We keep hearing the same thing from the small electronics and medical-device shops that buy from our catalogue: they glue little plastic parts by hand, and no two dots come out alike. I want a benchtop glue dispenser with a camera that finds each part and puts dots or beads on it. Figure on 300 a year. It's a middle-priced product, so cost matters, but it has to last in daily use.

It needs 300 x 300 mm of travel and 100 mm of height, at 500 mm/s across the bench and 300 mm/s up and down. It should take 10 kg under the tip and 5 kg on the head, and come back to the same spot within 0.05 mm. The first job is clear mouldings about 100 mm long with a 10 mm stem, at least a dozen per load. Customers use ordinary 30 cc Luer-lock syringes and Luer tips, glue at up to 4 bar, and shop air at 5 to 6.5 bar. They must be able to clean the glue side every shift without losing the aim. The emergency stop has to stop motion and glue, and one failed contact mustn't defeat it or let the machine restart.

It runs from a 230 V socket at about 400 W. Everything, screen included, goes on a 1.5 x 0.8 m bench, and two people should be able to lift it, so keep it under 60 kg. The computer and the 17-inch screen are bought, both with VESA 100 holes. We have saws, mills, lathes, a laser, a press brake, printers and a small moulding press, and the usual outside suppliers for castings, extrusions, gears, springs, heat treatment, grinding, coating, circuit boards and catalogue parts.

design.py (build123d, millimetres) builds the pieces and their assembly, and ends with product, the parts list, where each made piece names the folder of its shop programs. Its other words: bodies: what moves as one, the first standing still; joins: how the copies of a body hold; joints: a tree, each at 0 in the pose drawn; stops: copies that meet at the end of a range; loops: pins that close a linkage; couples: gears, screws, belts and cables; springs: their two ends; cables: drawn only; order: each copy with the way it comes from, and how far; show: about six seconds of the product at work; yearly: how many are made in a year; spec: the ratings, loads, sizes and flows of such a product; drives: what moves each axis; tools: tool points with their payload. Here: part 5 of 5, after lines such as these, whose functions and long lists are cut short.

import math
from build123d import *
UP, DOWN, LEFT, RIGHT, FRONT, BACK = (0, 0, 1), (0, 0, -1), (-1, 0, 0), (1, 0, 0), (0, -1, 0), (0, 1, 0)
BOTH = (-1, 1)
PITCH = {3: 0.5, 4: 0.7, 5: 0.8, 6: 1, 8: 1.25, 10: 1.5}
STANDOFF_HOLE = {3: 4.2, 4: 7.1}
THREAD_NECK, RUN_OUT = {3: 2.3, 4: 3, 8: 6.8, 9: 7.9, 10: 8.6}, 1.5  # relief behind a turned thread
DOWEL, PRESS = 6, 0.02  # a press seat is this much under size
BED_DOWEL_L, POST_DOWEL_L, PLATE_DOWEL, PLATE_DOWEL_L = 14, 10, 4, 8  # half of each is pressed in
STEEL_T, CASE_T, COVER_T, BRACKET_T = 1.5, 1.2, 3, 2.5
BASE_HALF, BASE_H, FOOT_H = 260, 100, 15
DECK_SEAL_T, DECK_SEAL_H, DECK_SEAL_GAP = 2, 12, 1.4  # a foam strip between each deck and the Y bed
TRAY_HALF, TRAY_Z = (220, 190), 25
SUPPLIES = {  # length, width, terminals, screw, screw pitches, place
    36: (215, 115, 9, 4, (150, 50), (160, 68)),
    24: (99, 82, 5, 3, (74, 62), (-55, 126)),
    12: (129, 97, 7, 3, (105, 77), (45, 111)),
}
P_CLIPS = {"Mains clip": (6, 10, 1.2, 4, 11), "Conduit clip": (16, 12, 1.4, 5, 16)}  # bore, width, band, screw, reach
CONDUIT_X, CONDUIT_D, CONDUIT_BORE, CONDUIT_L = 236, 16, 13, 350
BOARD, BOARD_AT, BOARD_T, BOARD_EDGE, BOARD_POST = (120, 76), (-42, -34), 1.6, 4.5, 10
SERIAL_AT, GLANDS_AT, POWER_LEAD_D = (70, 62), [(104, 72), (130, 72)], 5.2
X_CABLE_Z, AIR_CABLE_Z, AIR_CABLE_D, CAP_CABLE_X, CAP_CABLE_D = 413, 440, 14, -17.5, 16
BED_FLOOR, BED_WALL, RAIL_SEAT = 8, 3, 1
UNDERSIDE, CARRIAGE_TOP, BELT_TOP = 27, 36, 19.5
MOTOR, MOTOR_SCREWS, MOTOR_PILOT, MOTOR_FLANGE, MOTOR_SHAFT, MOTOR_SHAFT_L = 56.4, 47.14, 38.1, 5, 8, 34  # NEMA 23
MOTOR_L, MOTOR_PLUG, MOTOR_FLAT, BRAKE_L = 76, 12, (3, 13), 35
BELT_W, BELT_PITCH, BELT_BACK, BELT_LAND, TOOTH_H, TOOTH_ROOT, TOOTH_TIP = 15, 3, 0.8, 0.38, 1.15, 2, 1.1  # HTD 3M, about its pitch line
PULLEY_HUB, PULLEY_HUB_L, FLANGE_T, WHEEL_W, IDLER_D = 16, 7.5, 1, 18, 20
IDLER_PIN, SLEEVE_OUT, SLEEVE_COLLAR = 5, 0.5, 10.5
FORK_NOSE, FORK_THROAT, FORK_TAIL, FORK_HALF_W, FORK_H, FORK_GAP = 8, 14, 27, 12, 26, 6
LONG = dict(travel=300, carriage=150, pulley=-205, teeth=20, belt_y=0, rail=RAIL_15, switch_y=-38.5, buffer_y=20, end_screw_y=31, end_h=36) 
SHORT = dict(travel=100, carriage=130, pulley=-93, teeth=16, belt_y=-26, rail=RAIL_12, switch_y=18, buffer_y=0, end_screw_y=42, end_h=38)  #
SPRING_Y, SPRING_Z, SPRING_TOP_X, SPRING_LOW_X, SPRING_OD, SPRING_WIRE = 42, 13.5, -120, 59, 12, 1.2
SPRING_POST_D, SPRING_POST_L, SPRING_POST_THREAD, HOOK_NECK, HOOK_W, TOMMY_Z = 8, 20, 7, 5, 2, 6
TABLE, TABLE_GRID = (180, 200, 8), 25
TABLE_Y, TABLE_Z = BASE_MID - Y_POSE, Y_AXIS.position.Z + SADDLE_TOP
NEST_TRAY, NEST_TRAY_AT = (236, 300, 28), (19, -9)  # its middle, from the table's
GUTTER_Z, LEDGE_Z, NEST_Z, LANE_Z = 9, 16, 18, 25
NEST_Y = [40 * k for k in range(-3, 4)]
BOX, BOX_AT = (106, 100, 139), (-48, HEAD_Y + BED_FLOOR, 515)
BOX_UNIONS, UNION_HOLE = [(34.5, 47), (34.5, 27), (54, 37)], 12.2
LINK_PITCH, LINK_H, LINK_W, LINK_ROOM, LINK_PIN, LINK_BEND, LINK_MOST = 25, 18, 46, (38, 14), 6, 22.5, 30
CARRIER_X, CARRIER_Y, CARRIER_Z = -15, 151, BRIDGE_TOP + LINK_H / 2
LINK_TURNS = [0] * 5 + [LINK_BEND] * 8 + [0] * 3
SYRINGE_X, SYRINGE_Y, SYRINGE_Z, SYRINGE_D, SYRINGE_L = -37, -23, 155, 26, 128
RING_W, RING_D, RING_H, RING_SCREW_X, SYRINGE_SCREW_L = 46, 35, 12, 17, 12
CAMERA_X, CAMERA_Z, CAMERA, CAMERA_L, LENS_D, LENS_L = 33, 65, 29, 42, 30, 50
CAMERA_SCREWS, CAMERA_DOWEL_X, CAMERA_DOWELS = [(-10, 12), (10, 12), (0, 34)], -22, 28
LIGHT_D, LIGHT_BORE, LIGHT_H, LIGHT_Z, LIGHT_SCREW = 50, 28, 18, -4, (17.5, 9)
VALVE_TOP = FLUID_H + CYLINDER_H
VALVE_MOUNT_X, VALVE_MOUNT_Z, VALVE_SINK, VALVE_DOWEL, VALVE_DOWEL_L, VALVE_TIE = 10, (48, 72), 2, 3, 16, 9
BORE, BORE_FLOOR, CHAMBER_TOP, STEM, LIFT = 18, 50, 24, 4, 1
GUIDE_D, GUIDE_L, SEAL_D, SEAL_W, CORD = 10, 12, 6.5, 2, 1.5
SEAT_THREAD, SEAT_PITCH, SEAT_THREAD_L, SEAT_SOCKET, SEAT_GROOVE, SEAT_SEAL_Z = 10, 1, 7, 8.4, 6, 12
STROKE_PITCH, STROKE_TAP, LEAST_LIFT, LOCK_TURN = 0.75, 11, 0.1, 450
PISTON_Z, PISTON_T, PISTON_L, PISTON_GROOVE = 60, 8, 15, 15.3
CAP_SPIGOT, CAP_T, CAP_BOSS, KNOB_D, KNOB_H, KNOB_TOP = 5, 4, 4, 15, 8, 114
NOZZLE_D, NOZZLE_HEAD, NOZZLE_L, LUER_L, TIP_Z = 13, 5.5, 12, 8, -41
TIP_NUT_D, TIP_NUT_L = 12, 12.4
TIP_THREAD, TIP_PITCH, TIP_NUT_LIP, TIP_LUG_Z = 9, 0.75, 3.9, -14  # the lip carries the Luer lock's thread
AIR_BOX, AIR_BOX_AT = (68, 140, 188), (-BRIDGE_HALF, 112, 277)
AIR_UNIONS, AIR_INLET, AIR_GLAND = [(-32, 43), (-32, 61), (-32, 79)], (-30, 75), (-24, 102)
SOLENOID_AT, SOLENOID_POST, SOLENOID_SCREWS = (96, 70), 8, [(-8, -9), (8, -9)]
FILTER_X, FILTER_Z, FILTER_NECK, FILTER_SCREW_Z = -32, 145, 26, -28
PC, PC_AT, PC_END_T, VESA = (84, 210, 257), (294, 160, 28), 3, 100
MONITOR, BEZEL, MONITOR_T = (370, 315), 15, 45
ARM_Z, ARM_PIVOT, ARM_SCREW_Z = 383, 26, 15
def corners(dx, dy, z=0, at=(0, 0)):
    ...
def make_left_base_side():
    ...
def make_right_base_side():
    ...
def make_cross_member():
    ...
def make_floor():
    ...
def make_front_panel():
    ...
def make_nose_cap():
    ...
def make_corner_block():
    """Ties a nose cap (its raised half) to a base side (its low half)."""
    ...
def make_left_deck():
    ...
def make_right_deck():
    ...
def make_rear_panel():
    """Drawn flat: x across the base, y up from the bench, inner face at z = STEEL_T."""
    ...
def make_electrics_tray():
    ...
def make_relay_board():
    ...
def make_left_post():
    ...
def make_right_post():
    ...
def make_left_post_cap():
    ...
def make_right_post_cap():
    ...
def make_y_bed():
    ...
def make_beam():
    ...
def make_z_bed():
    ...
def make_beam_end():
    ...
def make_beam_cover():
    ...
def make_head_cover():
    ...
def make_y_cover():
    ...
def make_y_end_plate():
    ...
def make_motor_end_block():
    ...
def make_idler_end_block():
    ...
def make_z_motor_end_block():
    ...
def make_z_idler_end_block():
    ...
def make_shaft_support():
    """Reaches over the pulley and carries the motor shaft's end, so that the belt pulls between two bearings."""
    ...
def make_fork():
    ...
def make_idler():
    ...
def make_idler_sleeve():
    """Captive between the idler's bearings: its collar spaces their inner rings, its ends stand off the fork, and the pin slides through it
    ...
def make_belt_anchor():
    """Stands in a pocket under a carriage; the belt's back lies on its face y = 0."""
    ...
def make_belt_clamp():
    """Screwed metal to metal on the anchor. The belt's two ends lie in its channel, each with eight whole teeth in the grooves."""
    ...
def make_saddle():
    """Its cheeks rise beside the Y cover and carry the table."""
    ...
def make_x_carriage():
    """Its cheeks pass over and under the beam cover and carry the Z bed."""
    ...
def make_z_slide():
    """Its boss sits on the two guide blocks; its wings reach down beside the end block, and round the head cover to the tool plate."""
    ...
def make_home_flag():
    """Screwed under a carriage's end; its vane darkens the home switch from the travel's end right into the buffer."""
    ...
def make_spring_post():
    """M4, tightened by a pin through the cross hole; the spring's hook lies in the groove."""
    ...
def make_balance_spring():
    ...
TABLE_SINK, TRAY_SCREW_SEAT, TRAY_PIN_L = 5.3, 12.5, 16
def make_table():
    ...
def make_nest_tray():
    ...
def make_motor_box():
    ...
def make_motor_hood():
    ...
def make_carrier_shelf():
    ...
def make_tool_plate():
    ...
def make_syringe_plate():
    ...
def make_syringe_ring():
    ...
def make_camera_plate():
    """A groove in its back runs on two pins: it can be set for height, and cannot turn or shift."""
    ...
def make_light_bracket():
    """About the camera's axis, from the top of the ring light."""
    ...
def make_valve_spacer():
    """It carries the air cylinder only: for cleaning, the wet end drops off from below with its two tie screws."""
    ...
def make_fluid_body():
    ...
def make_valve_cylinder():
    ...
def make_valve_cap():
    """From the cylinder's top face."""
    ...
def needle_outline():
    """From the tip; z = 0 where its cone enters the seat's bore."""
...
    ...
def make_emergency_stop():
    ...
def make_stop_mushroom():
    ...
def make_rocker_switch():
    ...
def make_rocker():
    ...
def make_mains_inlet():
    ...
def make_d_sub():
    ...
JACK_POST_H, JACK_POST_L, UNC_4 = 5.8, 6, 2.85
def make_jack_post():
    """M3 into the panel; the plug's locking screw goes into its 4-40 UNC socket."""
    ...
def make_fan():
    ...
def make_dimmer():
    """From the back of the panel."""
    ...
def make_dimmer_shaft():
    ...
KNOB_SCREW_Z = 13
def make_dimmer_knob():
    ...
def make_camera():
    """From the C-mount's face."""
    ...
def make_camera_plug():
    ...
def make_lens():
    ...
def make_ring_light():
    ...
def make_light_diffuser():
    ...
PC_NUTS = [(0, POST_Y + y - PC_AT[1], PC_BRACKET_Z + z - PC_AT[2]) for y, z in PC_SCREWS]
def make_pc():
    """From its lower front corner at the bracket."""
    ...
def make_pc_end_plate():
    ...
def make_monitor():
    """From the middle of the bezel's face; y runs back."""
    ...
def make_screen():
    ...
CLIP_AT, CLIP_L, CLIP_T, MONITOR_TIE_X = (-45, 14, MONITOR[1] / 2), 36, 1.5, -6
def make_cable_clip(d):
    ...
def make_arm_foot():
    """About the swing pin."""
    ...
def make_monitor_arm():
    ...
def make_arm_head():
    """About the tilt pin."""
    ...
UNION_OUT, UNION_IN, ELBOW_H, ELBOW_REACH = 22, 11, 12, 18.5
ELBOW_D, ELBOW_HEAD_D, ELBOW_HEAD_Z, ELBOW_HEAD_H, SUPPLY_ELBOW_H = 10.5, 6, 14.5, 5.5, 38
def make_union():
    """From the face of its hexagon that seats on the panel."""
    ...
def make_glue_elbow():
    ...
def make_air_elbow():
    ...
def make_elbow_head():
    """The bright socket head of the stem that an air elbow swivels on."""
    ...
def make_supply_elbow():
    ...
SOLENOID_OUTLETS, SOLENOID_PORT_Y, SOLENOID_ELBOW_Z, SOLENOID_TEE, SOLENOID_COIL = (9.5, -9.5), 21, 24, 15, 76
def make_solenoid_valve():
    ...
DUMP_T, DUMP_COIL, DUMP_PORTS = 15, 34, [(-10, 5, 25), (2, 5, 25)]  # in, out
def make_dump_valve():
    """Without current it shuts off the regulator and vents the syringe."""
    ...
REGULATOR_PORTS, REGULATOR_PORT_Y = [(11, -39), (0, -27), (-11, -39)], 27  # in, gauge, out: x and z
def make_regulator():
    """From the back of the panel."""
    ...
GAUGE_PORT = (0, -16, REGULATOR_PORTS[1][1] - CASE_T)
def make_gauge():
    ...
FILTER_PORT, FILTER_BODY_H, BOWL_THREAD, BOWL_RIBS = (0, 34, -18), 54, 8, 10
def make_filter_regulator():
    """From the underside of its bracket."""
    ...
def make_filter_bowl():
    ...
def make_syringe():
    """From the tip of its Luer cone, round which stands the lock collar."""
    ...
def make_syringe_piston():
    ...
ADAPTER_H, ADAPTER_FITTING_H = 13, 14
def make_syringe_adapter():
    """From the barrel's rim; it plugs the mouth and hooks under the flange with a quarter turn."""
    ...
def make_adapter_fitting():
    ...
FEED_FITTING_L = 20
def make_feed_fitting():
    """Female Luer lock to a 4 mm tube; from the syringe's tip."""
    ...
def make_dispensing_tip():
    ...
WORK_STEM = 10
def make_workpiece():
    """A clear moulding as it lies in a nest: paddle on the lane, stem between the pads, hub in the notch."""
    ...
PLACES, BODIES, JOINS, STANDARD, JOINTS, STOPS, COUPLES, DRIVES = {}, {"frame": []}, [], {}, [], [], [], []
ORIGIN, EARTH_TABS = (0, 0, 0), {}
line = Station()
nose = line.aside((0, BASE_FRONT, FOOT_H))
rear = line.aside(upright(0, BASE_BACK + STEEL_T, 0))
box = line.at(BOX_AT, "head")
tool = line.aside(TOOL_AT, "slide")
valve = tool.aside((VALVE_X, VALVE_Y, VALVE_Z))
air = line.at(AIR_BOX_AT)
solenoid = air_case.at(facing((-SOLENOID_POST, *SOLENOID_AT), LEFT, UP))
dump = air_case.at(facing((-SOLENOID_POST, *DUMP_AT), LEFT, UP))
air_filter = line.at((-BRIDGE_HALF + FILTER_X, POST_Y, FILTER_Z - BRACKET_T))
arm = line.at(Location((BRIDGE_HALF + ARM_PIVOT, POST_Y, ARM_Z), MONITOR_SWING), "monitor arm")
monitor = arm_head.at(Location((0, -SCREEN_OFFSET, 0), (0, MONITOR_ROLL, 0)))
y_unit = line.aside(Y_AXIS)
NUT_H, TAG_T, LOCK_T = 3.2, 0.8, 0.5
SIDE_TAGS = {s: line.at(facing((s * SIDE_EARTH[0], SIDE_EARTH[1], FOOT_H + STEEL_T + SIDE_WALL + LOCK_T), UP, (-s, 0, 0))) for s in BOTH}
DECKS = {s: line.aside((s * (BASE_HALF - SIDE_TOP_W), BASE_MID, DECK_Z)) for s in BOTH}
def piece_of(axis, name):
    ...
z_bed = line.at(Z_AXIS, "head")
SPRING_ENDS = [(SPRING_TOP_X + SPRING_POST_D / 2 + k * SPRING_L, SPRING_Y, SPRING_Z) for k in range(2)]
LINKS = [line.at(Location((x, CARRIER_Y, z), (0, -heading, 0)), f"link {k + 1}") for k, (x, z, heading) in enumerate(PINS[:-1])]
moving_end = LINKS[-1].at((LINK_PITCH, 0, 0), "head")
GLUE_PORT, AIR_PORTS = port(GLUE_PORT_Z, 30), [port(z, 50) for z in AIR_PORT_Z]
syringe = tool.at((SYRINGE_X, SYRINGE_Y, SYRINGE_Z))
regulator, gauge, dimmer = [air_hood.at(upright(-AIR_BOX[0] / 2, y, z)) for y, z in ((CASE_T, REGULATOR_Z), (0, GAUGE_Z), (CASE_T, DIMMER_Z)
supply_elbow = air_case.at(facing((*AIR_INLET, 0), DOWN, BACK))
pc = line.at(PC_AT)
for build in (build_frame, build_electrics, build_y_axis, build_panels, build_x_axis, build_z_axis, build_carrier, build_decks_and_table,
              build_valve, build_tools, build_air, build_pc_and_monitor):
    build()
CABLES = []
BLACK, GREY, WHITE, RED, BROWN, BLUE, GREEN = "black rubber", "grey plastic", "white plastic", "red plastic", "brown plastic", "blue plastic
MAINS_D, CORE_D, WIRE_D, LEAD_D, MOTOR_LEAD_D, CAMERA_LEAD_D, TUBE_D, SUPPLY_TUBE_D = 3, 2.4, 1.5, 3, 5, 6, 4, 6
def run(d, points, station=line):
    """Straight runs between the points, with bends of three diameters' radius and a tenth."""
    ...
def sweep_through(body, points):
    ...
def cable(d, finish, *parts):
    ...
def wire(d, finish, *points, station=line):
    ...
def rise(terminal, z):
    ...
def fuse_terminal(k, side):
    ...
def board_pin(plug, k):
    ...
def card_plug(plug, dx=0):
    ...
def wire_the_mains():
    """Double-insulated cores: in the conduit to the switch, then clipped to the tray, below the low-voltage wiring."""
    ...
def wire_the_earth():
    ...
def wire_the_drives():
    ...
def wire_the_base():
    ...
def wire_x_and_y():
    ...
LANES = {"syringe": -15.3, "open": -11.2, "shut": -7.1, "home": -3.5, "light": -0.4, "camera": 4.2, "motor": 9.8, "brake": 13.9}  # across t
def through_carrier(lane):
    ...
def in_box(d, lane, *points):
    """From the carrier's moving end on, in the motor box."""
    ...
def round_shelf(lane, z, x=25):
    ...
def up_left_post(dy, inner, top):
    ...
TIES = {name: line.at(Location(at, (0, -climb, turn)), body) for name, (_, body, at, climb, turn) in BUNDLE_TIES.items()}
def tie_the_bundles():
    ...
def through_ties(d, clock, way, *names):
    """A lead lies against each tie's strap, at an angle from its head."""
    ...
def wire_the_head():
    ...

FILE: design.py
def pipe_the_air():
    half, top = BOX[0] / 2, AIR_BOX[2]
    clock = {"syringe": 120, "open": 0, "shut": -120}
    ends = {"syringe": sweep_through("head", [(-58, 22, 634)]) + run(TUBE_D, [(0, 0, SYRINGE_L + ADAPTER_H + z) for z in (ADAPTER_FITTING_H + 8, 4)], syringe)}
    for k, (lane, elbow_port) in enumerate(zip(("open", "shut"), AIR_PORTS)):
        ends[lane] = through_ties(TUBE_D, clock[lane], LEFT, "left", "valve") + sweep_through("slide", [(-130 + 6 * k, -4, 404 + 10 * k)]) \
            + run(TUBE_D, [(ELBOW_REACH + x, 0, ELBOW_H) for x in (14, -8)], elbow_port)
    for k, (lane, source, union) in enumerate(zip(ends, AIR_UNIONS, BOX_UNIONS)):
        y = CARRIER_Y + LANES[lane]
        start = air.point((*source, top + UNION_OUT))
        cable(TUBE_D, WHITE, run(TUBE_D, [(*source, top + UNION_OUT + z) for z in (-8, 8)], air),
              sweep_through("frame", [(-312, (start[1] + TIES["air box"].point()[1]) / 2 + 3, 528)]), through_ties(TUBE_D, 120 * (k - 1), RIGHT, "air box"),
              sweep_through("frame", [(-209, y + 5, 508), (-136, y, 485)]),
              through_carrier(lane), in_box(TUBE_D, lane, round_shelf(lane, 0)[0], (25, *union), (half - UNION_IN + 6, *union)))
        out = box.point((half + UNION_OUT, *union))
        cable(TUBE_D, WHITE, run(TUBE_D, [(half + UNION_OUT + x, *union) for x in (-8, 2)], box),
              sweep_through("head", [(42 + 2 * k, out[1] - 16, out[2] - 18), (46 + 4 * k, 100, 512 - 3 * k), (72 + 3 * k, 72, 504 - 3 * k), (90 + 3 * k, 56, 535)]),
              through_ties(TUBE_D, clock[lane], LEFT, "loop", "right", "top"), ends[lane])
    cable(TUBE_D, "clear", run(TUBE_D, [(0, 0, z - FEED_FITTING_L) for z in (8, -10)], syringe), sweep_through("slide", [(-73, 12, 360)]),
          run(TUBE_D, [(ELBOW_REACH + x, 0, ELBOW_H) for x in (8, -8)], GLUE_PORT))


def pipe_the_air_box():
    outlet, elbow_end = air_filter.point(FILTER_PORT), supply_elbow.point((ELBOW_REACH - 8, 0, SUPPLY_ELBOW_H))
    wire(SUPPLY_TUBE_D, "clear", outlet, (outlet[0], 262, outlet[2]), (elbow_end[0], 262, elbow_end[2]), elbow_end)
    tee = lambda s, more: solenoid.point((s * (SOLENOID_TEE + more), -SOLENOID_PORT_Y, 9))
    ports = [[regulator.point((x, REGULATOR_PORT_Y + more, z)) for more in (0, 28)] for x, z in REGULATOR_PORTS]
    unions = [[air.point((*p, AIR_BOX[2] - UNION_IN + more)) for more in (-20, 6)] for p in AIR_UNIONS]
    wire(SUPPLY_TUBE_D, WHITE, *(supply_elbow.point((0, 0, -UNION_IN - more)) for more in (0, 8)), tee(-1, 8), tee(-1, 0))
    # The regulator's two tubes and the dimmer's lead are looped, so that the hood comes off with them connected
    wire(TUBE_D, WHITE, tee(1, 0), tee(1, 65), (*ports[0][0][:2], tee(1, 65)[2]), ports[0][0])
    wire(TUBE_D, WHITE, ports[1][0], gauge.point(GAUGE_PORT))
    into, out = [[dump.point((x, y, z + more)) for more in (0, reach)] for (x, y, z), reach in zip(DUMP_PORTS, (27, 19))]
    wire(TUBE_D, WHITE, *ports[2], *(air.point((-60, *p)) for p in ((68, 102), (68, 62), (129, 62))), *into[::-1])
    wire(TUBE_D, WHITE, *out, *(air.point((-52, y, 145)) for y in (129, 62)), *unions[0])
    wire(LEAD_D, BLACK, *(solenoid.point((SOLENOID_COIL + more, 7, 9)) for more in (0, 12)), *(dump.point((DUMP_COIL + more, 0, 9)) for more in (18, 0)))
    for k, x in enumerate(SOLENOID_OUTLETS):
        out = SOLENOID_ELBOW_Z + 15 + 7 * k
        wire(TUBE_D, WHITE, *(solenoid.point(p) for p in ((x, SOLENOID_PORT_Y, SOLENOID_ELBOW_Z), (x, SOLENOID_PORT_Y, out), (x + 30, SOLENOID_PORT_Y, out))), *unions[2 - k])
    for start, dy, end in ((board_pin("valves", 1.5), 4.2, [air.point((-17, AIR_POST_Y + 4.2, AIR_CABLE_Z - AIR_BOX_AT[2])), solenoid.point((SOLENOID_COIL, 1.2, 9))]),
                           (card_plug("dimmer"), -4.2, [air.point((-14, AIR_POST_Y - 4.2, AIR_CABLE_Z - AIR_BOX_AT[2])),
                                                        *(air.point((-9, *p)) for p in ((62, 160), (62, 76), (34, 76))), dimmer.point((5, 0, -20)), dimmer.point((5, 0, -8.5))])):
        wire(LEAD_D, BLACK, *rise(start, 86), (dy - 94, 70, 86), (dy - 94, 125, 61), (dy - 94, 180, 61), *up_left_post(dy, False, AIR_CABLE_Z), *end)


def wire_the_pc():
    socket = lambda z, out=0: pc.point((14, PC[1] + out, z))
    serial = rear.point((*SERIAL_AT, -7))
    wire(MOTOR_LEAD_D, BLACK, serial, (serial[0], 400, serial[2]), socket(34, 30), socket(34))
    back = lambda x, z, out=0: monitor.point((x, MONITOR_T + out, z))
    along_arm = lambda dz: [(296, 398, 330), (300, 262, ARM_Z - 6 + dz), (330, 228, ARM_Z + dz)]
    for k, (x, z) in enumerate(GLANDS_AT):
        feed = [*rise(fuse_terminal(k, -1), 66), (x, 170, 66), (x, 230, z), (x, 394 + 8 * k, z)]
        if k == 0:
            wire(POWER_LEAD_D, BLACK, *feed, socket(55, 24), socket(55))
        else:
            x, y, z = CLIP_AT[0], CLIP_AT[1], CLIP_AT[2] + CLIP_T + POWER_LEAD_D / 2
            cable(POWER_LEAD_D, WHITE, run(POWER_LEAD_D, [*feed, (285, 402, 90), *along_arm(-4), (400, 236, ARM_Z - 4), (410, 226, ARM_Z + 30)]),
                  run(POWER_LEAD_D, [(-110, 75, 10), (-110, 55, 110), (-105, 55, z), (x - 45, y, z), (x + 55, y, z), (30, 55, z), (70, 66, 125), (70, 66, 80), (70, MONITOR_T, 80)], monitor))
    cable(MOTOR_LEAD_D, BLACK, run(MOTOR_LEAD_D, [socket(235), socket(235, 28), *along_arm(4)]),
          sweep_through("monitor", [(372, 230, 404), (372, 196, 420), (354, 174, 436), (328, 170, 483), (347, 170, 544), (385, 176, 556)]),
          run(MOTOR_LEAD_D, [(-90, MONITOR_T + 12, 90), (-90, MONITOR_T, 90)], monitor))


for lay in (wire_the_mains, wire_the_earth, wire_the_drives, wire_the_base, wire_x_and_y, wire_the_head, pipe_the_air, pipe_the_air_box, wire_the_pc, tie_the_bundles):
    lay()


def copies(piece, shape):
    return [place * shape for place in PLACES[piece]]


if __name__ == "__main__":
    assembly = Compound(children=[
        *copies("Cross member", make_cross_member()),  # Cross member
        *copies("Left base side", make_left_base_side()),  # Left base side
        *copies("Corner block", make_corner_block()),  # Corner block
        *copies("Right base side", make_right_base_side()),  # Right base side
        *copies("Floor", make_floor()),  # Floor
        *copies("Left post", make_left_post()),  # Left post
        *copies("Left post cap", make_left_post_cap()),  # Left post cap
        *copies("Right post", make_right_post()),  # Right post
        *copies("Right post cap", make_right_post_cap()),  # Right post cap
        *copies("Electrics tray", make_electrics_tray()),  # Electrics tray
        *copies("Relay board", make_relay_board()),  # Relay board
        *copies("Y bed", make_y_bed()),  # Y bed
        *copies("Fork", make_fork()),  # Fork
        *copies("Idler", make_idler()),  # Idler
        *copies("Idler sleeve", make_idler_sleeve()),  # Idler sleeve
        *copies("Shaft support", make_shaft_support()),  # Shaft support
        *copies("Belt anchor", make_belt_anchor()),  # Belt anchor
        *copies("Belt clamp", make_belt_clamp()),  # Belt clamp
        *copies("Motor end block", make_motor_end_block()),  # Motor end block
        *copies("Idler end block", make_idler_end_block()),  # Idler end block
        *copies("Saddle", make_saddle()),  # Saddle
        *copies("Home flag", make_home_flag()),  # Home flag
        *copies("Y end plate", make_y_end_plate()),  # Y end plate
        *copies("Y cover", make_y_cover()),  # Y cover
        *copies("Front panel", make_front_panel()),  # Front panel

        *copies("Nose cap", make_nose_cap()),  # Nose cap
        *copies("Rear panel", make_rear_panel()),  # Rear panel
        *copies("Beam", make_beam()),  # Beam
        *copies("X carriage", make_x_carriage()),  # X carriage
        *copies("Beam end", make_beam_end()),  # Beam end
        *copies("Beam cover", make_beam_cover()),  # Beam cover
        *copies("Z bed", make_z_bed()),  # Z bed
        *copies("Motor box", make_motor_box()),  # Motor box
        *copies("Z motor end block", make_z_motor_end_block()),  # Z motor end block
        *copies("Z idler end block", make_z_idler_end_block()),  # Z idler end block
        *copies("Z slide", make_z_slide()),  # Z slide
        *copies("Spring post", make_spring_post()),  # Spring post
        *copies("Balance spring", make_balance_spring()),  # Balance spring
        *copies("Head cover", make_head_cover()),  # Head cover
        *copies("Carrier shelf", make_carrier_shelf()),  # Carrier shelf
        *copies("Motor hood", make_motor_hood()),  # Motor hood
        *copies("Left deck", make_left_deck()),  # Left deck
        *copies("Right deck", make_right_deck()),  # Right deck
        *copies("Table", make_table()),  # Table
        *copies("Nest tray", make_nest_tray()),  # Nest tray
        *copies("Fluid body", make_fluid_body()),  # Fluid body
        *copies("Needle guide", make_needle_guide()),  # Needle guide
        *copies("Valve cylinder", make_valve_cylinder()),  # Valve cylinder
        *copies("Valve seat", make_valve_seat()),  # Valve seat
        *copies("Tip nut", make_tip_nut()),  # Tip nut
        *copies("Valve piston", make_valve_piston()),  # Valve piston
        *copies("Valve needle", make_valve_needle()),  # Valve needle
        *copies("Valve spring", make_valve_spring()),  # Valve spring
        *copies("Valve cap", make_valve_cap()),  # Valve cap
        *copies("Stroke screw", make_stroke_screw()),  # Stroke screw
        *copies("Tool plate", make_tool_plate()),  # Tool plate
        *copies("Valve spacer", make_valve_spacer()),  # Valve spacer
        *copies("Light bracket", make_light_bracket()),  # Light bracket
        *copies("Camera plate", make_camera_plate()),  # Camera plate
        *copies("Syringe plate", make_syringe_plate()),  # Syringe plate
        *copies("Syringe ring", make_syringe_ring()),  # Syringe ring
        *copies("Filter bracket", make_filter_bracket()),  # Filter bracket
        *copies("Air box", make_air_box()),  # Air box
        *copies("Air hood", make_air_hood()),  # Air hood
        *copies("PC bracket", make_pc_bracket()),  # PC bracket
        *copies("Tray standoff", make_ring(4, STANDOFF_HOLE[4], TRAY_Z - FOOT_H)),  # Tray standoff
        *copies("Foot", make_foot()),  # Foot
        *copies("Post dowel", make_pin(DOWEL, POST_DOWEL_L)),  # Post dowel
        *copies("Slot nut", make_slot_nut()),  # Slot nut
        *copies("Base bush", make_cable_bush(*BUSHES["Base bush"])),  # Base bush
        *copies("Air box bush", make_cable_bush(*BUSHES["Air box bush"])),  # Air box bush
        *copies("Post bush", make_cable_bush(*BUSHES["Post bush"])),  # Post bush
        *copies("Cap bush", make_cable_bush(*BUSHES["Cap bush"])),  # Cap bush
        *copies("Clinch nut M3", make_clinch_nut(3, 6.3, 1.5)),  # Clinch nut M3
        *copies("Board standoff", make_ring(3, STANDOFF_HOLE[3], BOARD_POST)),  # Board standoff
        *copies("Supply 36 V", make_supply(36)),  # Supply 36 V
        *copies("Toothed washer M4", make_ring(4.3, 8, LOCK_T)),  # Toothed washer M4
        *copies("Supply 24 V", make_supply(24)),  # Supply 24 V
        *copies("Toothed washer M3", make_ring(3.2, 6, LOCK_T)),  # Toothed washer M3
        *copies("Supply 12 V", make_supply(12)),  # Supply 12 V
        *copies("Step driver", make_step_driver()),  # Step driver
        *copies("Contactor", make_contactor()),  # Contactor
        *copies("Fuse block", make_fuse_block()),  # Fuse block
        *copies("Mains conduit", make_ring(CONDUIT_BORE, CONDUIT_D, CONDUIT_L)),  # Mains conduit
        *copies("Conduit clip", make_p_clip(*P_CLIPS["Conduit clip"])),  # Conduit clip
        *copies("Mains clip", make_p_clip(*P_CLIPS["Mains clip"])),  # Mains clip
        *copies("Deck seal", make_deck_seal()),  # Deck seal
        *copies("Motion card", make_motion_card()),  # Motion card
        *copies("Lead bush", make_cable_bush(*BUSHES["Lead bush"])),  # Lead bush
        *copies("Rail", make_rail(LONG["rail"])),  # Rail
        *copies("Motor", make_motor()),  # Motor
        *copies("Rotor", make_rotor()),  # Rotor
        *copies("Pulley", make_pulley(LONG)),  # Pulley
        *copies("Inner ring", make_inner_ring()),  # Inner ring
        *copies("Outer ring", make_outer_ring()),  # Outer ring
        *copies("Support inner ring", make_inner_ring()),  # Support inner ring
        *copies("Support outer ring", make_outer_ring(flanged=True)),  # Support outer ring
        *copies("Idler pin", make_pin(IDLER_PIN, FORK_H)),  # Idler pin
        *copies("Belt", make_belt(LONG)),  # Belt
        *copies("Guide block", make_guide_block(LONG["rail"])),  # Guide block
        *copies("Home switch", make_home_switch()),  # Home switch
        *copies("Buffer", make_buffer()),  # Buffer
        *copies("Ring terminal", make_ring_terminal()),  # Ring terminal
        *copies("Earth tab", make_earth_tab()),  # Earth tab
        *copies("Earth plug", make_earth_plug()),  # Earth plug
        *copies("Push button", make_push_button()),  # Push button
        *copies("Button cap", make_button_cap()),  # Button cap
        *copies("Button nut", make_nut(16, 19, 3)),  # Button nut
        *copies("Emergency stop", make_emergency_stop()),  # Emergency stop
        *copies("Stop mushroom", make_stop_mushroom()),  # Stop mushroom
        *copies("Rocker switch", make_rocker_switch()),  # Rocker switch
        *copies("Rocker", make_rocker()),  # Rocker
        *copies("Serial socket", make_d_sub()),  # Serial socket
        *copies("Jack post", make_jack_post()),  # Jack post
        *copies("Earth stud", make_stud(4, 12)),  # Earth stud
        *copies("Nut M4", make_nut(4, 7, NUT_H)),  # Nut M4
        *copies("Mains inlet", make_mains_inlet()),  # Mains inlet
        *copies("Fan", make_fan()),  # Fan
        *copies("Nut M3", make_nut(3, 5.5, 2.4)),  # Nut M3
        *copies("Cable gland", make_cable_gland(POWER_LEAD_D)),  # Cable gland
        *copies("Lead gland", make_cable_gland(LEAD_D)),  # Lead gland
        *copies("Gland nut", make_nut(12, 17, 5)),  # Gland nut
        *copies("Beam bush", make_cable_bush(*BUSHES["Beam bush"])),  # Beam bush
        *copies("Beam clip", make_cable_clip(CAMERA_LEAD_D)),  # Beam clip
        *copies("Bed dowel", make_pin(DOWEL, BED_DOWEL_L)),  # Bed dowel
        *copies("Z rail", make_rail(SHORT["rail"])),  # Z rail
        *copies("Bulkhead union", make_union()),  # Bulkhead union
        *copies("Union nut", make_nut(12, 14, 4)),  # Union nut
        *copies("Box grommet", make_grommet(CASE_T)),  # Box grommet
        *copies("Z motor", make_motor()),  # Z motor
        *copies("Z rotor", make_rotor()),  # Z rotor
        *copies("Z brake", make_brake()),  # Z brake
        *copies("Z pulley", make_pulley(SHORT)),  # Z pulley
        *copies("Z belt", make_belt(SHORT)),  # Z belt
        *copies("Z guide block", make_guide_block(SHORT["rail"])),  # Z guide block
        *copies("Clinch nut M4", make_clinch_nut(4, 7.9, 2)),  # Clinch nut M4
        *copies("Carrier fixed end", make_carrier_fixed_end()),  # Carrier fixed end
        *copies("Carrier moving end", make_carrier_moving_end()),  # Carrier moving end
        *copies("Carrier link", make_carrier_link()),  # Carrier link
        *copies("Cable tie", make_cable_tie()),  # Cable tie
        *copies("Weld stud", make_weld_stud()),  # Weld stud
        *copies("Tray dowel", make_pin(DOWEL, TRAY_PIN_L)),  # Tray dowel
        *copies("Plate dowel", make_pin(PLATE_DOWEL, PLATE_DOWEL_L)),  # Plate dowel
        *copies("Valve dowel", make_pin(VALVE_DOWEL, VALVE_DOWEL_L)),  # Valve dowel
        *copies("Workpiece", make_workpiece()),  # Workpiece
        *copies("Stem seal", make_o_ring(STEM)),  # Stem seal
        *copies("Seat seal", make_o_ring(6)),  # Seat seal
        *copies("Piston seal", make_o_ring(15)),  # Piston seal
        *copies("Cap seal", make_o_ring(BORE)),  # Cap seal
        *copies("Lock nut", make_nut(8, 13, 4)),  # Lock nut
        *copies("Air elbow", make_air_elbow()),  # Air elbow
        *copies("Elbow head", make_elbow_head()),  # Elbow head
        *copies("Glue elbow", make_glue_elbow()),  # Glue elbow
        *copies("Dispensing tip", make_dispensing_tip()),  # Dispensing tip
        *copies("Ring light", make_ring_light()),  # Ring light
        *copies("Light diffuser", make_light_diffuser()),  # Light diffuser
        *copies("Camera", make_camera()),  # Camera
        *copies("Lens", make_lens()),  # Lens
        *copies("Camera plug", make_camera_plug()),  # Camera plug
        *copies("Syringe", make_syringe()),  # Syringe
        *copies("Syringe piston", make_syringe_piston()),  # Syringe piston
        *copies("Syringe screw", make_cap_screw(4, SYRINGE_SCREW_L)),  # Syringe screw
        *copies("Feed fitting", make_feed_fitting()),  # Feed fitting
        *copies("Syringe adapter", make_syringe_adapter()),  # Syringe adapter
        *copies("Adapter fitting", make_adapter_fitting()),  # Adapter fitting
        *copies("Filter regulator", make_filter_regulator()),  # Filter regulator
        *copies("Filter bowl", make_filter_bowl()),  # Filter bowl
        *copies("Filter nut", make_ring(FILTER_NECK, 32, 6)),  # Filter nut
        *copies("Valve standoff", make_ring(3, STANDOFF_HOLE[3], SOLENOID_POST)),  # Valve standoff
        *copies("Supply elbow", make_supply_elbow()),  # Supply elbow
        *copies("Solenoid valve", make_solenoid_valve()),  # Solenoid valve
        *copies("Dump valve", make_dump_valve()),  # Dump valve
        *copies("Regulator", make_regulator()),  # Regulator
        *copies("Regulator nut", make_ring(28, 38, 6)),  # Regulator nut
        *copies("Gauge", make_gauge()),  # Gauge
        *copies("Gauge nut", make_ring(40, 46, 6)),  # Gauge nut
        *copies("Dimmer", make_dimmer()),  # Dimmer
        *copies("Dimmer shaft", make_dimmer_shaft()),  # Dimmer shaft
        *copies("Dimmer nut", make_nut(7, 10, 2)),  # Dimmer nut
        *copies("Dimmer knob", make_dimmer_knob()),  # Dimmer knob
        *copies("PC", make_pc()),  # PC
        *copies("PC end plate", make_pc_end_plate()),  # PC end plate
        *copies("Arm foot", make_arm_foot()),  # Arm foot
        *copies("Monitor arm", make_monitor_arm()),  # Monitor arm
        *copies("Arm head", make_arm_head()),  # Arm head
        *copies("Monitor", make_monitor()),  # Monitor
        *copies("Screen", make_screen()),  # Screen
        *copies("Cable clip", make_cable_clip(POWER_LEAD_D)),  # Cable clip
        *copies("Button screw M3x4", make_button_screw(3, 4)),  # Button screw M3x4
        *copies("Button screw M3x6", make_button_screw(3, 6)),  # Button screw M3x6
        *copies("Button screw M3x10", make_button_screw(3, 10)),  # Button screw M3x10
        *copies("Button screw M3x20", make_button_screw(3, 20)),  # Button screw M3x20
        *copies("Button screw M4x6", make_button_screw(4, 6)),  # Button screw M4x6
        *copies("Button screw M4x8", make_button_screw(4, 8)),  # Button screw M4x8
        *copies("Button screw M4x10", make_button_screw(4, 10)),  # Button screw M4x10
        *copies("Button screw M5x10", make_button_screw(5, 10)),  # Button screw M5x10
        *copies("Button screw M6x16", make_button_screw(6, 16)),  # Button screw M6x16
        *copies("Cap screw M3x8", make_cap_screw(3, 8)),  # Cap screw M3x8
        *copies("Cap screw M3x10", make_cap_screw(3, 10)),  # Cap screw M3x10
        *copies("Cap screw M3x12", make_cap_screw(3, 12)),  # Cap screw M3x12
        *copies("Cap screw M3x20", make_cap_screw(3, 20)),  # Cap screw M3x20
        *copies("Cap screw M3x25", make_cap_screw(3, 25)),  # Cap screw M3x25
        *copies("Cap screw M3x35", make_cap_screw(3, 35)),  # Cap screw M3x35
        *copies("Cap screw M4x8", make_cap_screw(4, 8)),  # Cap screw M4x8
        *copies("Cap screw M4x10", make_cap_screw(4, 10)),  # Cap screw M4x10
        *copies("Cap screw M4x12", make_cap_screw(4, 12)),  # Cap screw M4x12
        *copies("Cap screw M4x16", make_cap_screw(4, 16)),  # Cap screw M4x16
        *copies("Cap screw M4x25", make_cap_screw(4, 25)),  # Cap screw M4x25
        *copies("Cap screw M4x30", make_cap_screw(4, 30)),  # Cap screw M4x30
        *copies("Cap screw M4x35", make_cap_screw(4, 35)),  # Cap screw M4x35
        *copies("Cap screw M5x12", make_cap_screw(5, 12)),  # Cap screw M5x12
        *copies("Cap screw M5x16", make_cap_screw(5, 16)),  # Cap screw M5x16
        *copies("Cap screw M5x20", make_cap_screw(5, 20)),  # Cap screw M5x20
        *copies("Cap screw M6x30", make_cap_screw(6, 30)),  # Cap screw M6x30
        *copies("Cap screw M8x16", make_cap_screw(8, 16)),  # Cap screw M8x16
        *copies("Flat screw M3x12", make_flat_screw(3, 12)),  # Flat screw M3x12
        *copies("Flat screw M3x30", make_flat_screw(3, 30)),  # Flat screw M3x30
        *copies("Flat screw M4x8", make_flat_screw(4, 8)),  # Flat screw M4x8
        *copies("Flat screw M4x10", make_flat_screw(4, 10)),  # Flat screw M4x10
        *copies("Flat screw M4x12", make_flat_screw(4, 12)),  # Flat screw M4x12
        *copies("Flat screw M4x16", make_flat_screw(4, 16)),  # Flat screw M4x16
        *copies("Flat screw M5x20", make_flat_screw(5, 20)),  # Flat screw M5x20
        *copies("Flat screw M6x20", make_flat_screw(6, 20)),  # Flat screw M6x20
        *copies("Set screw M3x5", make_set_screw(3, 5)),  # Set screw M3x5
        *copies("Set screw M4x4", make_set_screw(4, 4)),  # Set screw M4x4
    ])


# ---------------------------------------------------------------- product

PLATE, EXTRUSION, ALU_SHEET, STEEL, STAINLESS = "aluminium 6061-T6", "aluminium 6063-T6", "aluminium 5052-H32", "steel DC01", "stainless steel 303"
CASE_GREY, DECK_GREY, SILVER, ZINC, BLACK_PAINT, BLACK_PLASTIC = "#a2a2a8 paint", "#aaa7a4 paint", "aluminium", "zinc steel", "#141416 paint", "black plastic"


def thread(male, d, pitch, start, way, length):
    return {"male": male, "d": d, "pitch": pitch, "from": list(start), "to": [p + w * length for p, w in zip(start, way)]}


def sockets(m, points, way, depth):
    return [thread(False, m, PITCH[m], p, way, depth) for p in points]


def made(material, finish, *names, **more):
    return {name: {"folder": name.lower().replace(" ", "_"), "material": material, "finish": finish, **more} for name in names}


def bought(name, finish, material, grams, threads=(), **more):
    return {"bought": name, "finish": finish, "material": material, "grams": grams, **({"threads": list(threads)} if threads else {}), **more}


def axis_units(axis, rail_name, rail_grams, block_grams, motor_name):
    rail, belt = axis["rail"], f"HTD 3M, {BELT_W} wide"
    set_screws = [thread(False, 4, PITCH[4], (w[0] * MOTOR_SHAFT / 2, w[1] * MOTOR_SHAFT / 2, PULLEY_HUB_L / 2), w, (PULLEY_HUB - MOTOR_SHAFT) / 2) for w in (RIGHT, BACK)]
    units = {
        "Rail": bought(rail_name, "steel", "steel", rail_grams),
        "Guide block": bought(rail_name, "steel", "steel", block_grams, sockets(rail["screw"], corners(rail["grid"], rail["grid"], rail["top"]), DOWN, rail["deep"])),
        "Motor": bought(motor_name, BLACK_PAINT, "steel", 735),
        "Rotor": bought(motor_name, "steel", "steel", 315),
        "Pulley": bought(f"timing pulley {belt}, {axis['teeth']} teeth, bore {MOTOR_SHAFT}", SILVER, "aluminium", round(0.03 * axis["teeth"] ** 2), set_screws),
        "Belt": bought(f"timing belt {belt}, open length", BLACK, "rubber", round(BELT_W * axis["travel"] / 130), flexible=True),
    }
    return {piece_of(axis, name): entry for name, entry in units.items()}


STEPPER = f"stepper motor NEMA 23, {MOTOR_L} long, 1.9 N m, 2.8 A, shaft {MOTOR_SHAFT} x {MOTOR_SHAFT_L}"
Z_MOTOR, SUPPORT_BEARING = f"{STEPPER}, with 24 V power-off brake of 2 N m", "flanged ball bearing F688ZZ, 8 x 16 x 5"
CARRIER, BUTTON, STOP = "cable carrier chain 14 x 38, pitch 25, snap-open", "panel push button M16, momentary, 24 V 1 A", "emergency stop M16, twist release, 2 NC, 24 V 3 A"
ROCKER, ARM = "lit rocker switch 32 x 25, two-pole, 16 A 230 V", "monitor arm with friction torque hinges, VESA 100"
PC_UNIT, DISPLAY, LAMP = "fanless mini PC 12 V 45 W", "17-inch monitor 12 V 20 W, VESA 100", "LED ring light 50 x 28, 24 V 2 W"
FILTER, SYRINGE, ADAPTER = "air filter regulator G1/4 with gauge, 10 bar", "dispensing syringe 30 cc with piston, Luer lock", "syringe air adapter 30 cc, 4 mm tube"
AIR_ELBOW = "push-in swivel elbow M5, 4 mm tube"

PIECES = {
    **made(EXTRUSION, DECK_GREY, "Left base side", "Right base side", "Front panel"),
    **made(EXTRUSION, SILVER, "Left post", "Right post", "Y bed", "Beam", "Z bed", "Y cover"),
    **made(ALU_SHEET, DECK_GREY, "Nose cap"),
    **made(ALU_SHEET, CASE_GREY, "Left post cap", "Right post cap", "Beam cover", "Head cover", "Y end plate"),
    **made(ALU_SHEET, BLACK_PAINT, "PC bracket"),
    **made(STEEL, DECK_GREY, "Left deck", "Right deck"),
    **made(STEEL, CASE_GREY, "Motor box", "Motor hood", "Air box", "Air hood"),
    **made(STEEL, ZINC, "Floor", "Rear panel", "Electrics tray", "Carrier shelf", "Home flag"),
    **made("mild steel S235", ZINC, "Light bracket", "Filter bracket"),
    **made(PLATE, SILVER, "Cross member", "Corner block", "Beam end", "Motor end block", "Idler end block", "Z motor end block", "Z idler end block", "Fork",
           "Idler", "Shaft support", "Belt anchor", "Belt clamp", "Saddle", "X carriage", "Z slide", "Table", "Nest tray", "Tool plate", "Syringe plate",
           "Syringe ring"),
    **made(PLATE, "black anodised aluminium", "Camera plate", "Valve spacer"),
    **made(PLATE, "#f07a32 anodised aluminium", "Valve cylinder"),
    **made(PLATE, SILVER, "Valve cap", threads=[thread(False, 8, STROKE_PITCH, (0, 0, CAP_T + CAP_BOSS), DOWN, STROKE_TAP)]),
    **made("brass C360", "brass", "Valve piston", threads=sockets(3, [ORIGIN], UP, 8)),
    **made(STAINLESS, "stainless steel", "Fluid body", threads=[thread(False, SEAT_THREAD, SEAT_PITCH, ORIGIN, UP, SEAT_THREAD_L + RUN_OUT)]),
    **made("stainless steel 420", "stainless steel", "Valve seat", threads=[thread(True, SEAT_THREAD, SEAT_PITCH, (0, 0, SEAT_THREAD_L), DOWN, SEAT_THREAD_L - RUN_OUT),
                                                                            thread(True, TIP_THREAD, TIP_PITCH, (0, 0, -NOZZLE_L), UP, NOZZLE_L - NOZZLE_HEAD - RUN_OUT)]),
    **made(STAINLESS, "stainless steel", "Tip nut", threads=[thread(False, TIP_THREAD, TIP_PITCH, (0, 0, TIP_NUT_L - TIP_NUT_LIP), DOWN, TIP_NUT_THREAD_L)]),
    **made(STAINLESS, "stainless steel", "Idler sleeve"),
    **made(STAINLESS, "blackened steel", "Stroke screw", threads=[thread(True, 8, STROKE_PITCH, (0, 0, STROKE_THREAD_Z), UP, STROKE_L - KNOB_H - RUN_OUT - STROKE_THREAD_Z)]),
    **made(STAINLESS, "stainless steel", "Spring post", threads=[thread(True, 4, PITCH[4], (0, 0, -SPRING_POST_THREAD), UP, SPRING_POST_THREAD - 1.5)]),
    **made("stainless steel 420", "stainless steel", "Valve needle", threads=[thread(True, 3, PITCH[3], (0, 0, needle_outline()[-1][1]), DOWN, 6)]),
    **made("brass C360", "brass", "Needle guide"),
    **made("spring steel", "steel", "Balance spring", "Valve spring"),
    **made("FR4", "green plastic", "Relay board"),
    **STANDARD,
    **{name: {"bought": norm} for name, norm in {
        "Tray standoff": "STANDOFF M4x10", "Board standoff": "STANDOFF M3x10", "Valve standoff": "STANDOFF M3x8", "Clinch nut M3": "CLINCH M3", "Clinch nut M4": "CLINCH M4",
        "Earth stud": "STUD M4x12", "Nut M3": "ISO4032 M3", "Nut M4": "ISO4032 M4", "Lock nut": "ISO4035 M8x0.75", "Inner ring": "BEARING 688", "Outer ring": "BEARING 688"}.items()},
    **{name: {"bought": f"ISO2338 {d}x{length}"} for name, d, length in (
        ("Post dowel", DOWEL, POST_DOWEL_L), ("Bed dowel", DOWEL, BED_DOWEL_L), ("Tray dowel", DOWEL, TRAY_PIN_L), ("Plate dowel", PLATE_DOWEL, PLATE_DOWEL_L),
        ("Valve dowel", VALVE_DOWEL, VALVE_DOWEL_L), ("Idler pin", IDLER_PIN, FORK_H))},
    **{name: {"bought": f"ORING {bore}x{CORD}", "material": "rubber FKM"} for name, bore in (("Stem seal", STEM), ("Piston seal", 15), ("Cap seal", BORE), ("Seat seal", 6))},
    **axis_units(LONG, "profile rail and carriage 15, standard, 440 long, 11.4 kN", 638, 180, STEPPER),
    **axis_units(SHORT, "miniature profile rail and carriage 12, long, 200 long", 130, 54, Z_MOTOR),
    "Support inner ring": bought(SUPPORT_BEARING, "steel", "steel", 1.3),
    "Support outer ring": bought(SUPPORT_BEARING, "steel", "steel", 3.2),
    "Z brake": bought(Z_MOTOR, BLACK_PAINT, "steel", 350),
    "Foot": bought("rubber foot with stud 25 x 15, M6 x 18, 27 kg", BLACK, "rubber", 14, [thread(True, 6, 1, ORIGIN, UP, 18)]),
    "Buffer": bought("rubber buffer 12 x 10, M4 x 8", BLACK, "rubber", 3, [thread(True, 4, PITCH[4], ORIGIN, DOWN, 8)]),
    "Slot nut": bought("T-slot nut for profile, slot 8, M8, drop-in with ball, steel", ZINC, "steel", 12.6, sockets(8, [(0, 0, SLOT_NUT_RIB)], DOWN, SLOT_NUT_T + SLOT_NUT_RIB)),
    **{name: bought("nylon cable gland M12x1.5, 3 to 6.5 mm", BLACK_PLASTIC, "PA6", 4, [thread(True, 12, 1.5, ORIGIN, DOWN, 8)]) for name in ("Cable gland", "Lead gland")},
    "Gland nut": bought("nylon lock nut M12x1.5", BLACK_PLASTIC, "PA6", 1, [thread(False, 12, 1.5, ORIGIN, UP, 5)]),
    "Cable tie": bought("cable tie 3.6 x 140, nylon, 180 N", BLACK_PLASTIC, "PA6", 0.7, flexible=True),
    "Box grommet": bought("rubber grommet for a 30 mm hole, 30 x 24, 1.2 mm panel", BLACK, "rubber", 3.3),
    **{name: bought(f"snap-in nylon cable bush, {hole} hole, {wall} wall", BLACK_PLASTIC, "PA6", round(hole * (wall + 6) / 560, 2)) for name, (hole, wall, *_) in BUSHES.items()},
    **{f"Toothed washer M{m}": bought(f"toothed lock washer DIN 6798 M{m}", ZINC, "steel", grams) for m, grams in ((3, 0.07), (4, 0.14))},
    "Weld stud": bought("weld stud M4 x 10, ISO 13918 PT, steel 4.8, copper plated", "copper plated steel", "mild steel S235", 0.88, [thread(True, 4, PITCH[4], (0, 0, 2), UP, 8)]),
    "Ring terminal": bought("ring terminal M4, 1.5 mm2", ZINC, "copper", 1),
    "Earth tab": bought("flat tab 6.3 x 0.8 with M4 eye", ZINC, "brass", 0.7),
    "Earth plug": bought("latching push-on receptacle 6.3, 1.5 mm2", ZINC, "brass", 1),
    "Mains conduit": bought(f"PVC conduit {CONDUIT_D}, {CONDUIT_L} long", GREY, "PVC", 33),
    **{name: bought(f"nylon P-clip {d} mm, {width} wide, M{m}, black", BLACK_PLASTIC, "PA6", round(0.12 * d, 1), flexible=True) for name, (d, width, _, m, _) in P_CLIPS.items()},
    "Deck seal": bought(f"self-adhesive closed-cell EPDM foam strip {DECK_SEAL_H} x {DECK_SEAL_T}", GREY, "foam", 2),
    "Home switch": bought("slotted optical switch, 5 mm gap, 24 V, with 3-core lead", BLACK_PLASTIC, "PBT", 5),
    "Carrier link": bought(CARRIER, BLACK_PLASTIC, "PA6", 7),
    "Carrier fixed end": bought(CARRIER, BLACK_PLASTIC, "PA6", 9),
    "Carrier moving end": bought(CARRIER, BLACK_PLASTIC, "PA6", 7),
    **{f"Supply {volts} V": bought(f"enclosed power supply 230 V to {volts} V, {watts} W, with terminal cover", SILVER, "aluminium", grams,
                                   sockets(SUPPLIES[volts][3], corners(*SUPPLIES[volts][4]), UP, 5)) for volts, watts, grams in ((36, 350, 760), (24, 50, 230), (12, 100, 340))},
    "Step driver": bought("stepper driver 20 to 50 V, 4.2 A, with ready output", BLACK_PAINT, "aluminium", 280),
    "Contactor": bought("mini contactor, coil 24 V DC 3.5 W with suppressor, three poles 16 A at 230 V AC or 48 V DC, auxiliary 2 NO and 1 NC mirror contact", GREY, "PA6", 200),
    "Fuse block": bought("blade fuse block 32 V, two ways with minus bar, fuses 5 A and 3 A", BLACK_PLASTIC, "PA6", 45),
    "Motion card": bought("three-axis motion control card 24 V 3 W, RS-232", "green plastic", "FR4", 90),
    "Push button": bought(BUTTON, "chrome", "stainless steel", 14, [thread(True, 16, 1, ORIGIN, DOWN, 14)]),
    "Button cap": bought(BUTTON, "stainless steel", "stainless steel", 3),
    "Emergency stop": bought(STOP, BLACK_PLASTIC, "PA6", 12, [thread(True, 16, 1, ORIGIN, DOWN, 14)]),
    "Stop mushroom": bought(STOP, "#d42a3c plastic", "PA6", 5),
    "Button nut": bought("panel nut M16x1", ZINC, "brass", 3, [thread(False, 16, 1, ORIGIN, UP, 3)]),
    "Rocker switch": bought(ROCKER, BLACK_PLASTIC, "PA6", 11),
    "Rocker": bought(ROCKER, "red plastic", "PC", 3),
    "Mains inlet": bought("IEC C14 inlet with slow-blow fuse 4 A and filter, snap-in, 230 V", BLACK_PLASTIC, "PA6", 45),
    "Serial socket": bought("D-sub socket DE-9", BLACK_PLASTIC, "PBT", 7),
    "Jack post": bought("D-sub jack post, 4-40 UNC socket, M3 x 6", ZINC, "brass", 1, [thread(True, 3, PITCH[3], ORIGIN, DOWN, JACK_POST_L)]),
    "Fan": bought("axial fan 60 x 60 x 25, 24 V 2 W", BLACK_PLASTIC, "PBT", 64),
    "Dimmer": bought("potentiometer 16 mm, 10k, M7x0.75", ZINC, "steel", 7, [thread(True, 7, 0.75, ORIGIN, UP, 7)]),
    "Dimmer shaft": bought("potentiometer 16 mm, 10k, M7x0.75", SILVER, "aluminium", 1.5),
    "Dimmer nut": bought("panel nut M7x0.75", ZINC, "steel", 1, [thread(False, 7, 0.75, ORIGIN, UP, 2)]),
    "Dimmer knob": bought("control knob 20, 6 mm bore, brass bush", BLACK_PLASTIC, "ABS", 5, sockets(3, [(3, 0, KNOB_SCREW_Z)], RIGHT, 4)),
    "Camera": bought("industrial camera 29 x 29, 5 MP, USB 5 V 3 W, C-mount", "dark grey paint", "aluminium", 70,
                     sockets(3, [(x, CAMERA / 2, z) for x, z in CAMERA_SCREWS], FRONT, 5) + [thread(False, 25.4, 0.794, ORIGIN, UP, 5)]),
    "Camera plug": bought("USB plug, moulded on the camera's lead", BLACK_PLASTIC, "PVC", 8),
    "Lens": bought("C-mount lens 16 mm", BLACK_PAINT, "aluminium", 75, [thread(True, 25.4, 0.794, ORIGIN, UP, 4)]),
    "Ring light": bought(LAMP, BLACK_PAINT, "aluminium", 45, sockets(3, [(s * LIGHT_SCREW[0], LIGHT_SCREW[1], 0) for s in BOTH], DOWN, 8)),
    "Light diffuser": bought(LAMP, WHITE, "PC", 4),
    "PC": bought(PC_UNIT, BLACK_PAINT, "aluminium", 2200, sockets(4, PC_NUTS, RIGHT, 8)),
    "PC end plate": bought(PC_UNIT, SILVER, "aluminium", 60),
    "Monitor": bought(DISPLAY, "#1c1c1e plastic", "ABS", 1700, sockets(4, [(x, MONITOR_T, z) for x, z, _ in corners(VESA, VESA)], FRONT, 8)),
    "Screen": bought(DISPLAY, "#050505 paint", "glass", 500),
    "Cable clip": bought("self-adhesive cable clip 36 x 14, for 5 mm", GREY, "PA6", 2),
    "Beam clip": bought("self-adhesive cable clip 36 x 14, for 6 mm", GREY, "PA6", 2),
    "Arm foot": bought(ARM, BLACK_PAINT, "aluminium", 140),
    "Monitor arm": bought(ARM, BLACK_PAINT, "aluminium", 330),
    "Arm head": bought(ARM, BLACK_PAINT, "steel", 250),
    "Bulkhead union": bought("push-in bulkhead union M12x1, 4 mm tube", BLACK_PLASTIC, "brass", 12, [thread(True, 12, 1, ORIGIN, DOWN, 9)]),
    "Union nut": bought("panel nut M12x1", ZINC, "brass", 2, [thread(False, 12, 1, ORIGIN, UP, 4)]),
    "Supply elbow": bought("long push-in bulkhead elbow M12x1, 6 mm tube", "nickel plated brass", "brass", 105, [thread(True, 12, 1, ORIGIN, DOWN, UNION_IN)]),
    "Air elbow": bought(AIR_ELBOW, BLACK_PLASTIC, "brass", 5, [thread(True, 5, PITCH[5], ORIGIN, DOWN, 4)]),
    "Elbow head": bought(AIR_ELBOW, "chrome", "brass", 1),
    "Glue elbow": bought("stainless push-in elbow M5, 4 mm tube", "stainless steel", "stainless steel 316", 9, [thread(True, 5, PITCH[5], ORIGIN, DOWN, 4)]),
    "Solenoid valve": bought("pneumatic solenoid valve 5/2, G1/8, 24 V DC 3 W, with push-in fittings", SILVER, "aluminium", 150),
    "Dump valve": bought("pneumatic solenoid valve 3/2, normally closed, M5, 24 V DC 2 W, with push-in fittings", SILVER, "aluminium", 45),
    "Regulator": bought("precision air regulator 0 to 4 bar, panel mount M28x1", BLACK_PLASTIC, "aluminium", 140, [thread(True, 28, 1, ORIGIN, UP, 9)]),
    "Regulator nut": bought("ring nut M28x1", BLACK_PLASTIC, "acetal (POM)", 4, [thread(False, 28, 1, ORIGIN, UP, 6)]),
    "Gauge": bought("panel pressure gauge 40, 0 to 10 bar", "chrome", "steel", 60, [thread(True, 40, 1.5, ORIGIN, DOWN, 12)]),
    "Gauge nut": bought("ring nut M40x1.5", BLACK_PLASTIC, "PA6", 3, [thread(False, 40, 1.5, ORIGIN, UP, 6)]),
    "Filter regulator": bought(FILTER, BLACK_PAINT, "aluminium", 230,
                               [thread(True, FILTER_NECK, 1.5, ORIGIN, UP, 10), thread(False, 36, 1.5, (0, 0, -FILTER_BODY_H), UP, BOWL_THREAD)]),

    "Filter bowl": bought(FILTER, "clear", "PC", 15, [thread(True, 36, 1.5, ORIGIN, UP, BOWL_THREAD)]),
    "Filter nut": bought("ring nut M26x1.5", "#8c1420 plastic", "acetal (POM)", 3, [thread(False, FILTER_NECK, 1.5, ORIGIN, UP, 6)]),
    "Syringe": bought(SYRINGE, "#e4e0dc plastic", "PP", 14),
    "Syringe screw": bought(f"socket cap screw M4 x {SYRINGE_SCREW_L} with nylon tip", "blackened steel", "steel", 2, [thread(True, 4, PITCH[4], ORIGIN, DOWN, SYRINGE_SCREW_L)]),
    "Syringe piston": bought(SYRINGE, WHITE, "HDPE", 2),
    "Syringe adapter": bought(ADAPTER, "#1d5a44 plastic", "acetal (POM)", 14),
    "Adapter fitting": bought(ADAPTER, BLACK_PLASTIC, "acetal (POM)", 2),
    "Feed fitting": bought("female Luer lock to 4 mm tube fitting", "stainless steel", "stainless steel 316", 8),
    "Dispensing tip": bought("Luer dispensing tip 18 gauge", "stainless steel", "stainless steel 304", 2),
    "Workpiece": bought("clear moulding to be glued", "clear", "PC", 9, prop=True),
}
PIECES["Z bed"]["threads"] = sockets(4, [(SPRING_TOP_X, SPRING_Y, 0)], DOWN, BED_FLOOR)
PIECES["Z slide"]["threads"] = sockets(4, [(SPRING_LOW_X, SPRING_Y, UNDERSIDE)], UP, CARRIAGE_TOP - UNDERSIDE)

FREE_LINKS = (9, len(LINKS) - 1)


def head_at(n):
    """The head 2 n pitches to the right: the carrier's bend rolls on by n links."""
    bent = range(LINK_TURNS.index(LINK_BEND) + n, LINK_TURNS.index(LINK_BEND) + LINK_TURNS.count(LINK_BEND) + n)
    return {"x": 2 * LINK_PITCH * n, **{link.body: LINK_BEND * (k in bent) - LINK_TURNS[k] for k, link in enumerate(LINKS) if k not in FREE_LINKS}}


NEEDLE, TRAY_FLOOR, STAND_OFF = valve.point((0, 0, TIP_Z)), TABLE_Z + TABLE[2], 0.5


def row(k):
    """The table brings that row of nests under the needle."""
    return {"y": NEEDLE[1] - TABLE_Y - NEST_TRAY_AT[1] - NEST_Y[k]}


def dot():
    down = TRAY_FLOOR + NEST_Z + WORK_STEM + STAND_OFF - NEEDLE[2]
    return [{"move": {"z": down}, "seconds": 0.4}, {"move": {"valve": LIFT}, "seconds": 0.15}, {"move": {"valve": 0}, "seconds": 0.15}, {"move": {"z": 0}, "seconds": 0.4}]


product = {
    "name": "Vision-guided benchtop glue dispenser",
    "yearly": 300,
    "pieces": PIECES,
    "bodies": BODIES,
    "joins": JOINS,
    "joints": JOINTS,
    "stops": STOPS,
    "couples": COUPLES,
    "drives": DRIVES,
    "loops": [{"between": [LINKS[-1].body, "head"], "at": moving_end.point(), "axis": BACK}],
    "springs": [{"copy": "Balance spring-1", "from": ["head", z_bed.point(SPRING_ENDS[0])], "to": ["slide", z_bed.point(SPRING_ENDS[1])]},
                {"copy": "Valve spring-1", "from": ["needle", valve.point((0, 0, PISTON_Z + PISTON_T))], "to": ["slide", valve.point((0, 0, VALVE_TOP - CAP_SPIGOT))]}],
    "tools": [{"on": "Tool plate-1", "at": NEEDLE, "payload_kg": 5}, {"on": "Table-1", "at": [0, TABLE_Y, TABLE_Z + TABLE[2]], "payload_kg": 10}],
    # 230 V, 2.2 A: inlet with a 4 A fuse > conduit > two-pole rocker > the 24 V and 12 V supplies, and through contactor 1 the 36 V supply.
    #     Earth goes to its own stud on the rear panel and on to each supply; toothed washers bond tray and floor to the supplies.
    #     From two more studs an earth lead goes to the front panel, the Y bed, each base side and each deck.
    # 36 V, 9.7 A: supply > contactor 2 (16 A at 48 V DC) > X, Y and Z drivers (4.2 A each) > 4-core leads to the motors (2.8 A):
    #     Y across the base, X up the right post, Z up the left post and through the carrier.
    #     Both contactors close together, on a dead rail; the supply's soft start then charges the drivers.
    # 24 V, 2.2 A: supply > relay board > fan, motion card and contactor coils (8-core leads); four transistors switch solenoid valve and dump valve (one 4-core lead),
    #     Z brake and ring light (2-core leads), all up the left post; the light's goes on through the air box.
    #     Each of the emergency stop's two contacts drops one contactor: motors and valves go dead, the brake closes, the needle shuts and the syringe is vented.
    #     Reset picks them up only through both mirror contacts, so a welded one bars the restart.
    #     The drivers' ready outputs, in series, hold the relay that feeds the brake and tells the card: a driver's fault or the loss of 36 V closes the brake.
    # 12 V, 8.5 A: supply > fuse block > two rear glands > PC (5 A fuse) and monitor (3 A), leads 2 x 0.75 mm2. The camera has 5 V and data from the PC's USB, through the carrier.
    # Motion card: step and direction to each driver; inputs from three home switches (3-core), start, stop and dimmer; RS-232 to the PC and the pendant socket.
    "cables": CABLES,
    "order": line.steps,
    "show": [{"move": {"start": -2.5}, "seconds": 0.1}, {"move": {"start": 0}, "seconds": 0.1}, {"light": True, "seconds": 0.1},
             {"move": {**row(1), "z": 30, **head_at(1)}, "seconds": 0.7}, {"move": {**row(-1), "z": 0, **head_at(0)}, "seconds": 0.8}, *dot(),
             *({"move": head_at(n), "seconds": 0.3, "steady": True} for n in (1, 2)), *dot(), {"move": row(-2), "seconds": 0.4}, *dot(),
             *({"move": {"y": row(-2)["y"] * n / 2, **head_at(n)}, "seconds": 0.3, "steady": True} for n in (1, 0))],
    "spec": {
        "grams": 45000,
        "loads": [{"in": "Valve cylinder-1", "bar": 6.5}, {"on": "Table-1", "newtons": 100}],
        "volts": 230, "watts": 400,
        "mates": [["PC bracket-1", "VESA 100"]],
        "flows": [{"of": "glue", "bar": 4, "in": GLUE_PORT.point((ELBOW_REACH - 2, 0, ELBOW_H)), "out": valve.point((0, 0, 1 - NOZZLE_L - LUER_L)),
                   "open": {"valve": LIFT}, "shut": {"valve": 0}, "bore": 0.8}],
    },
}
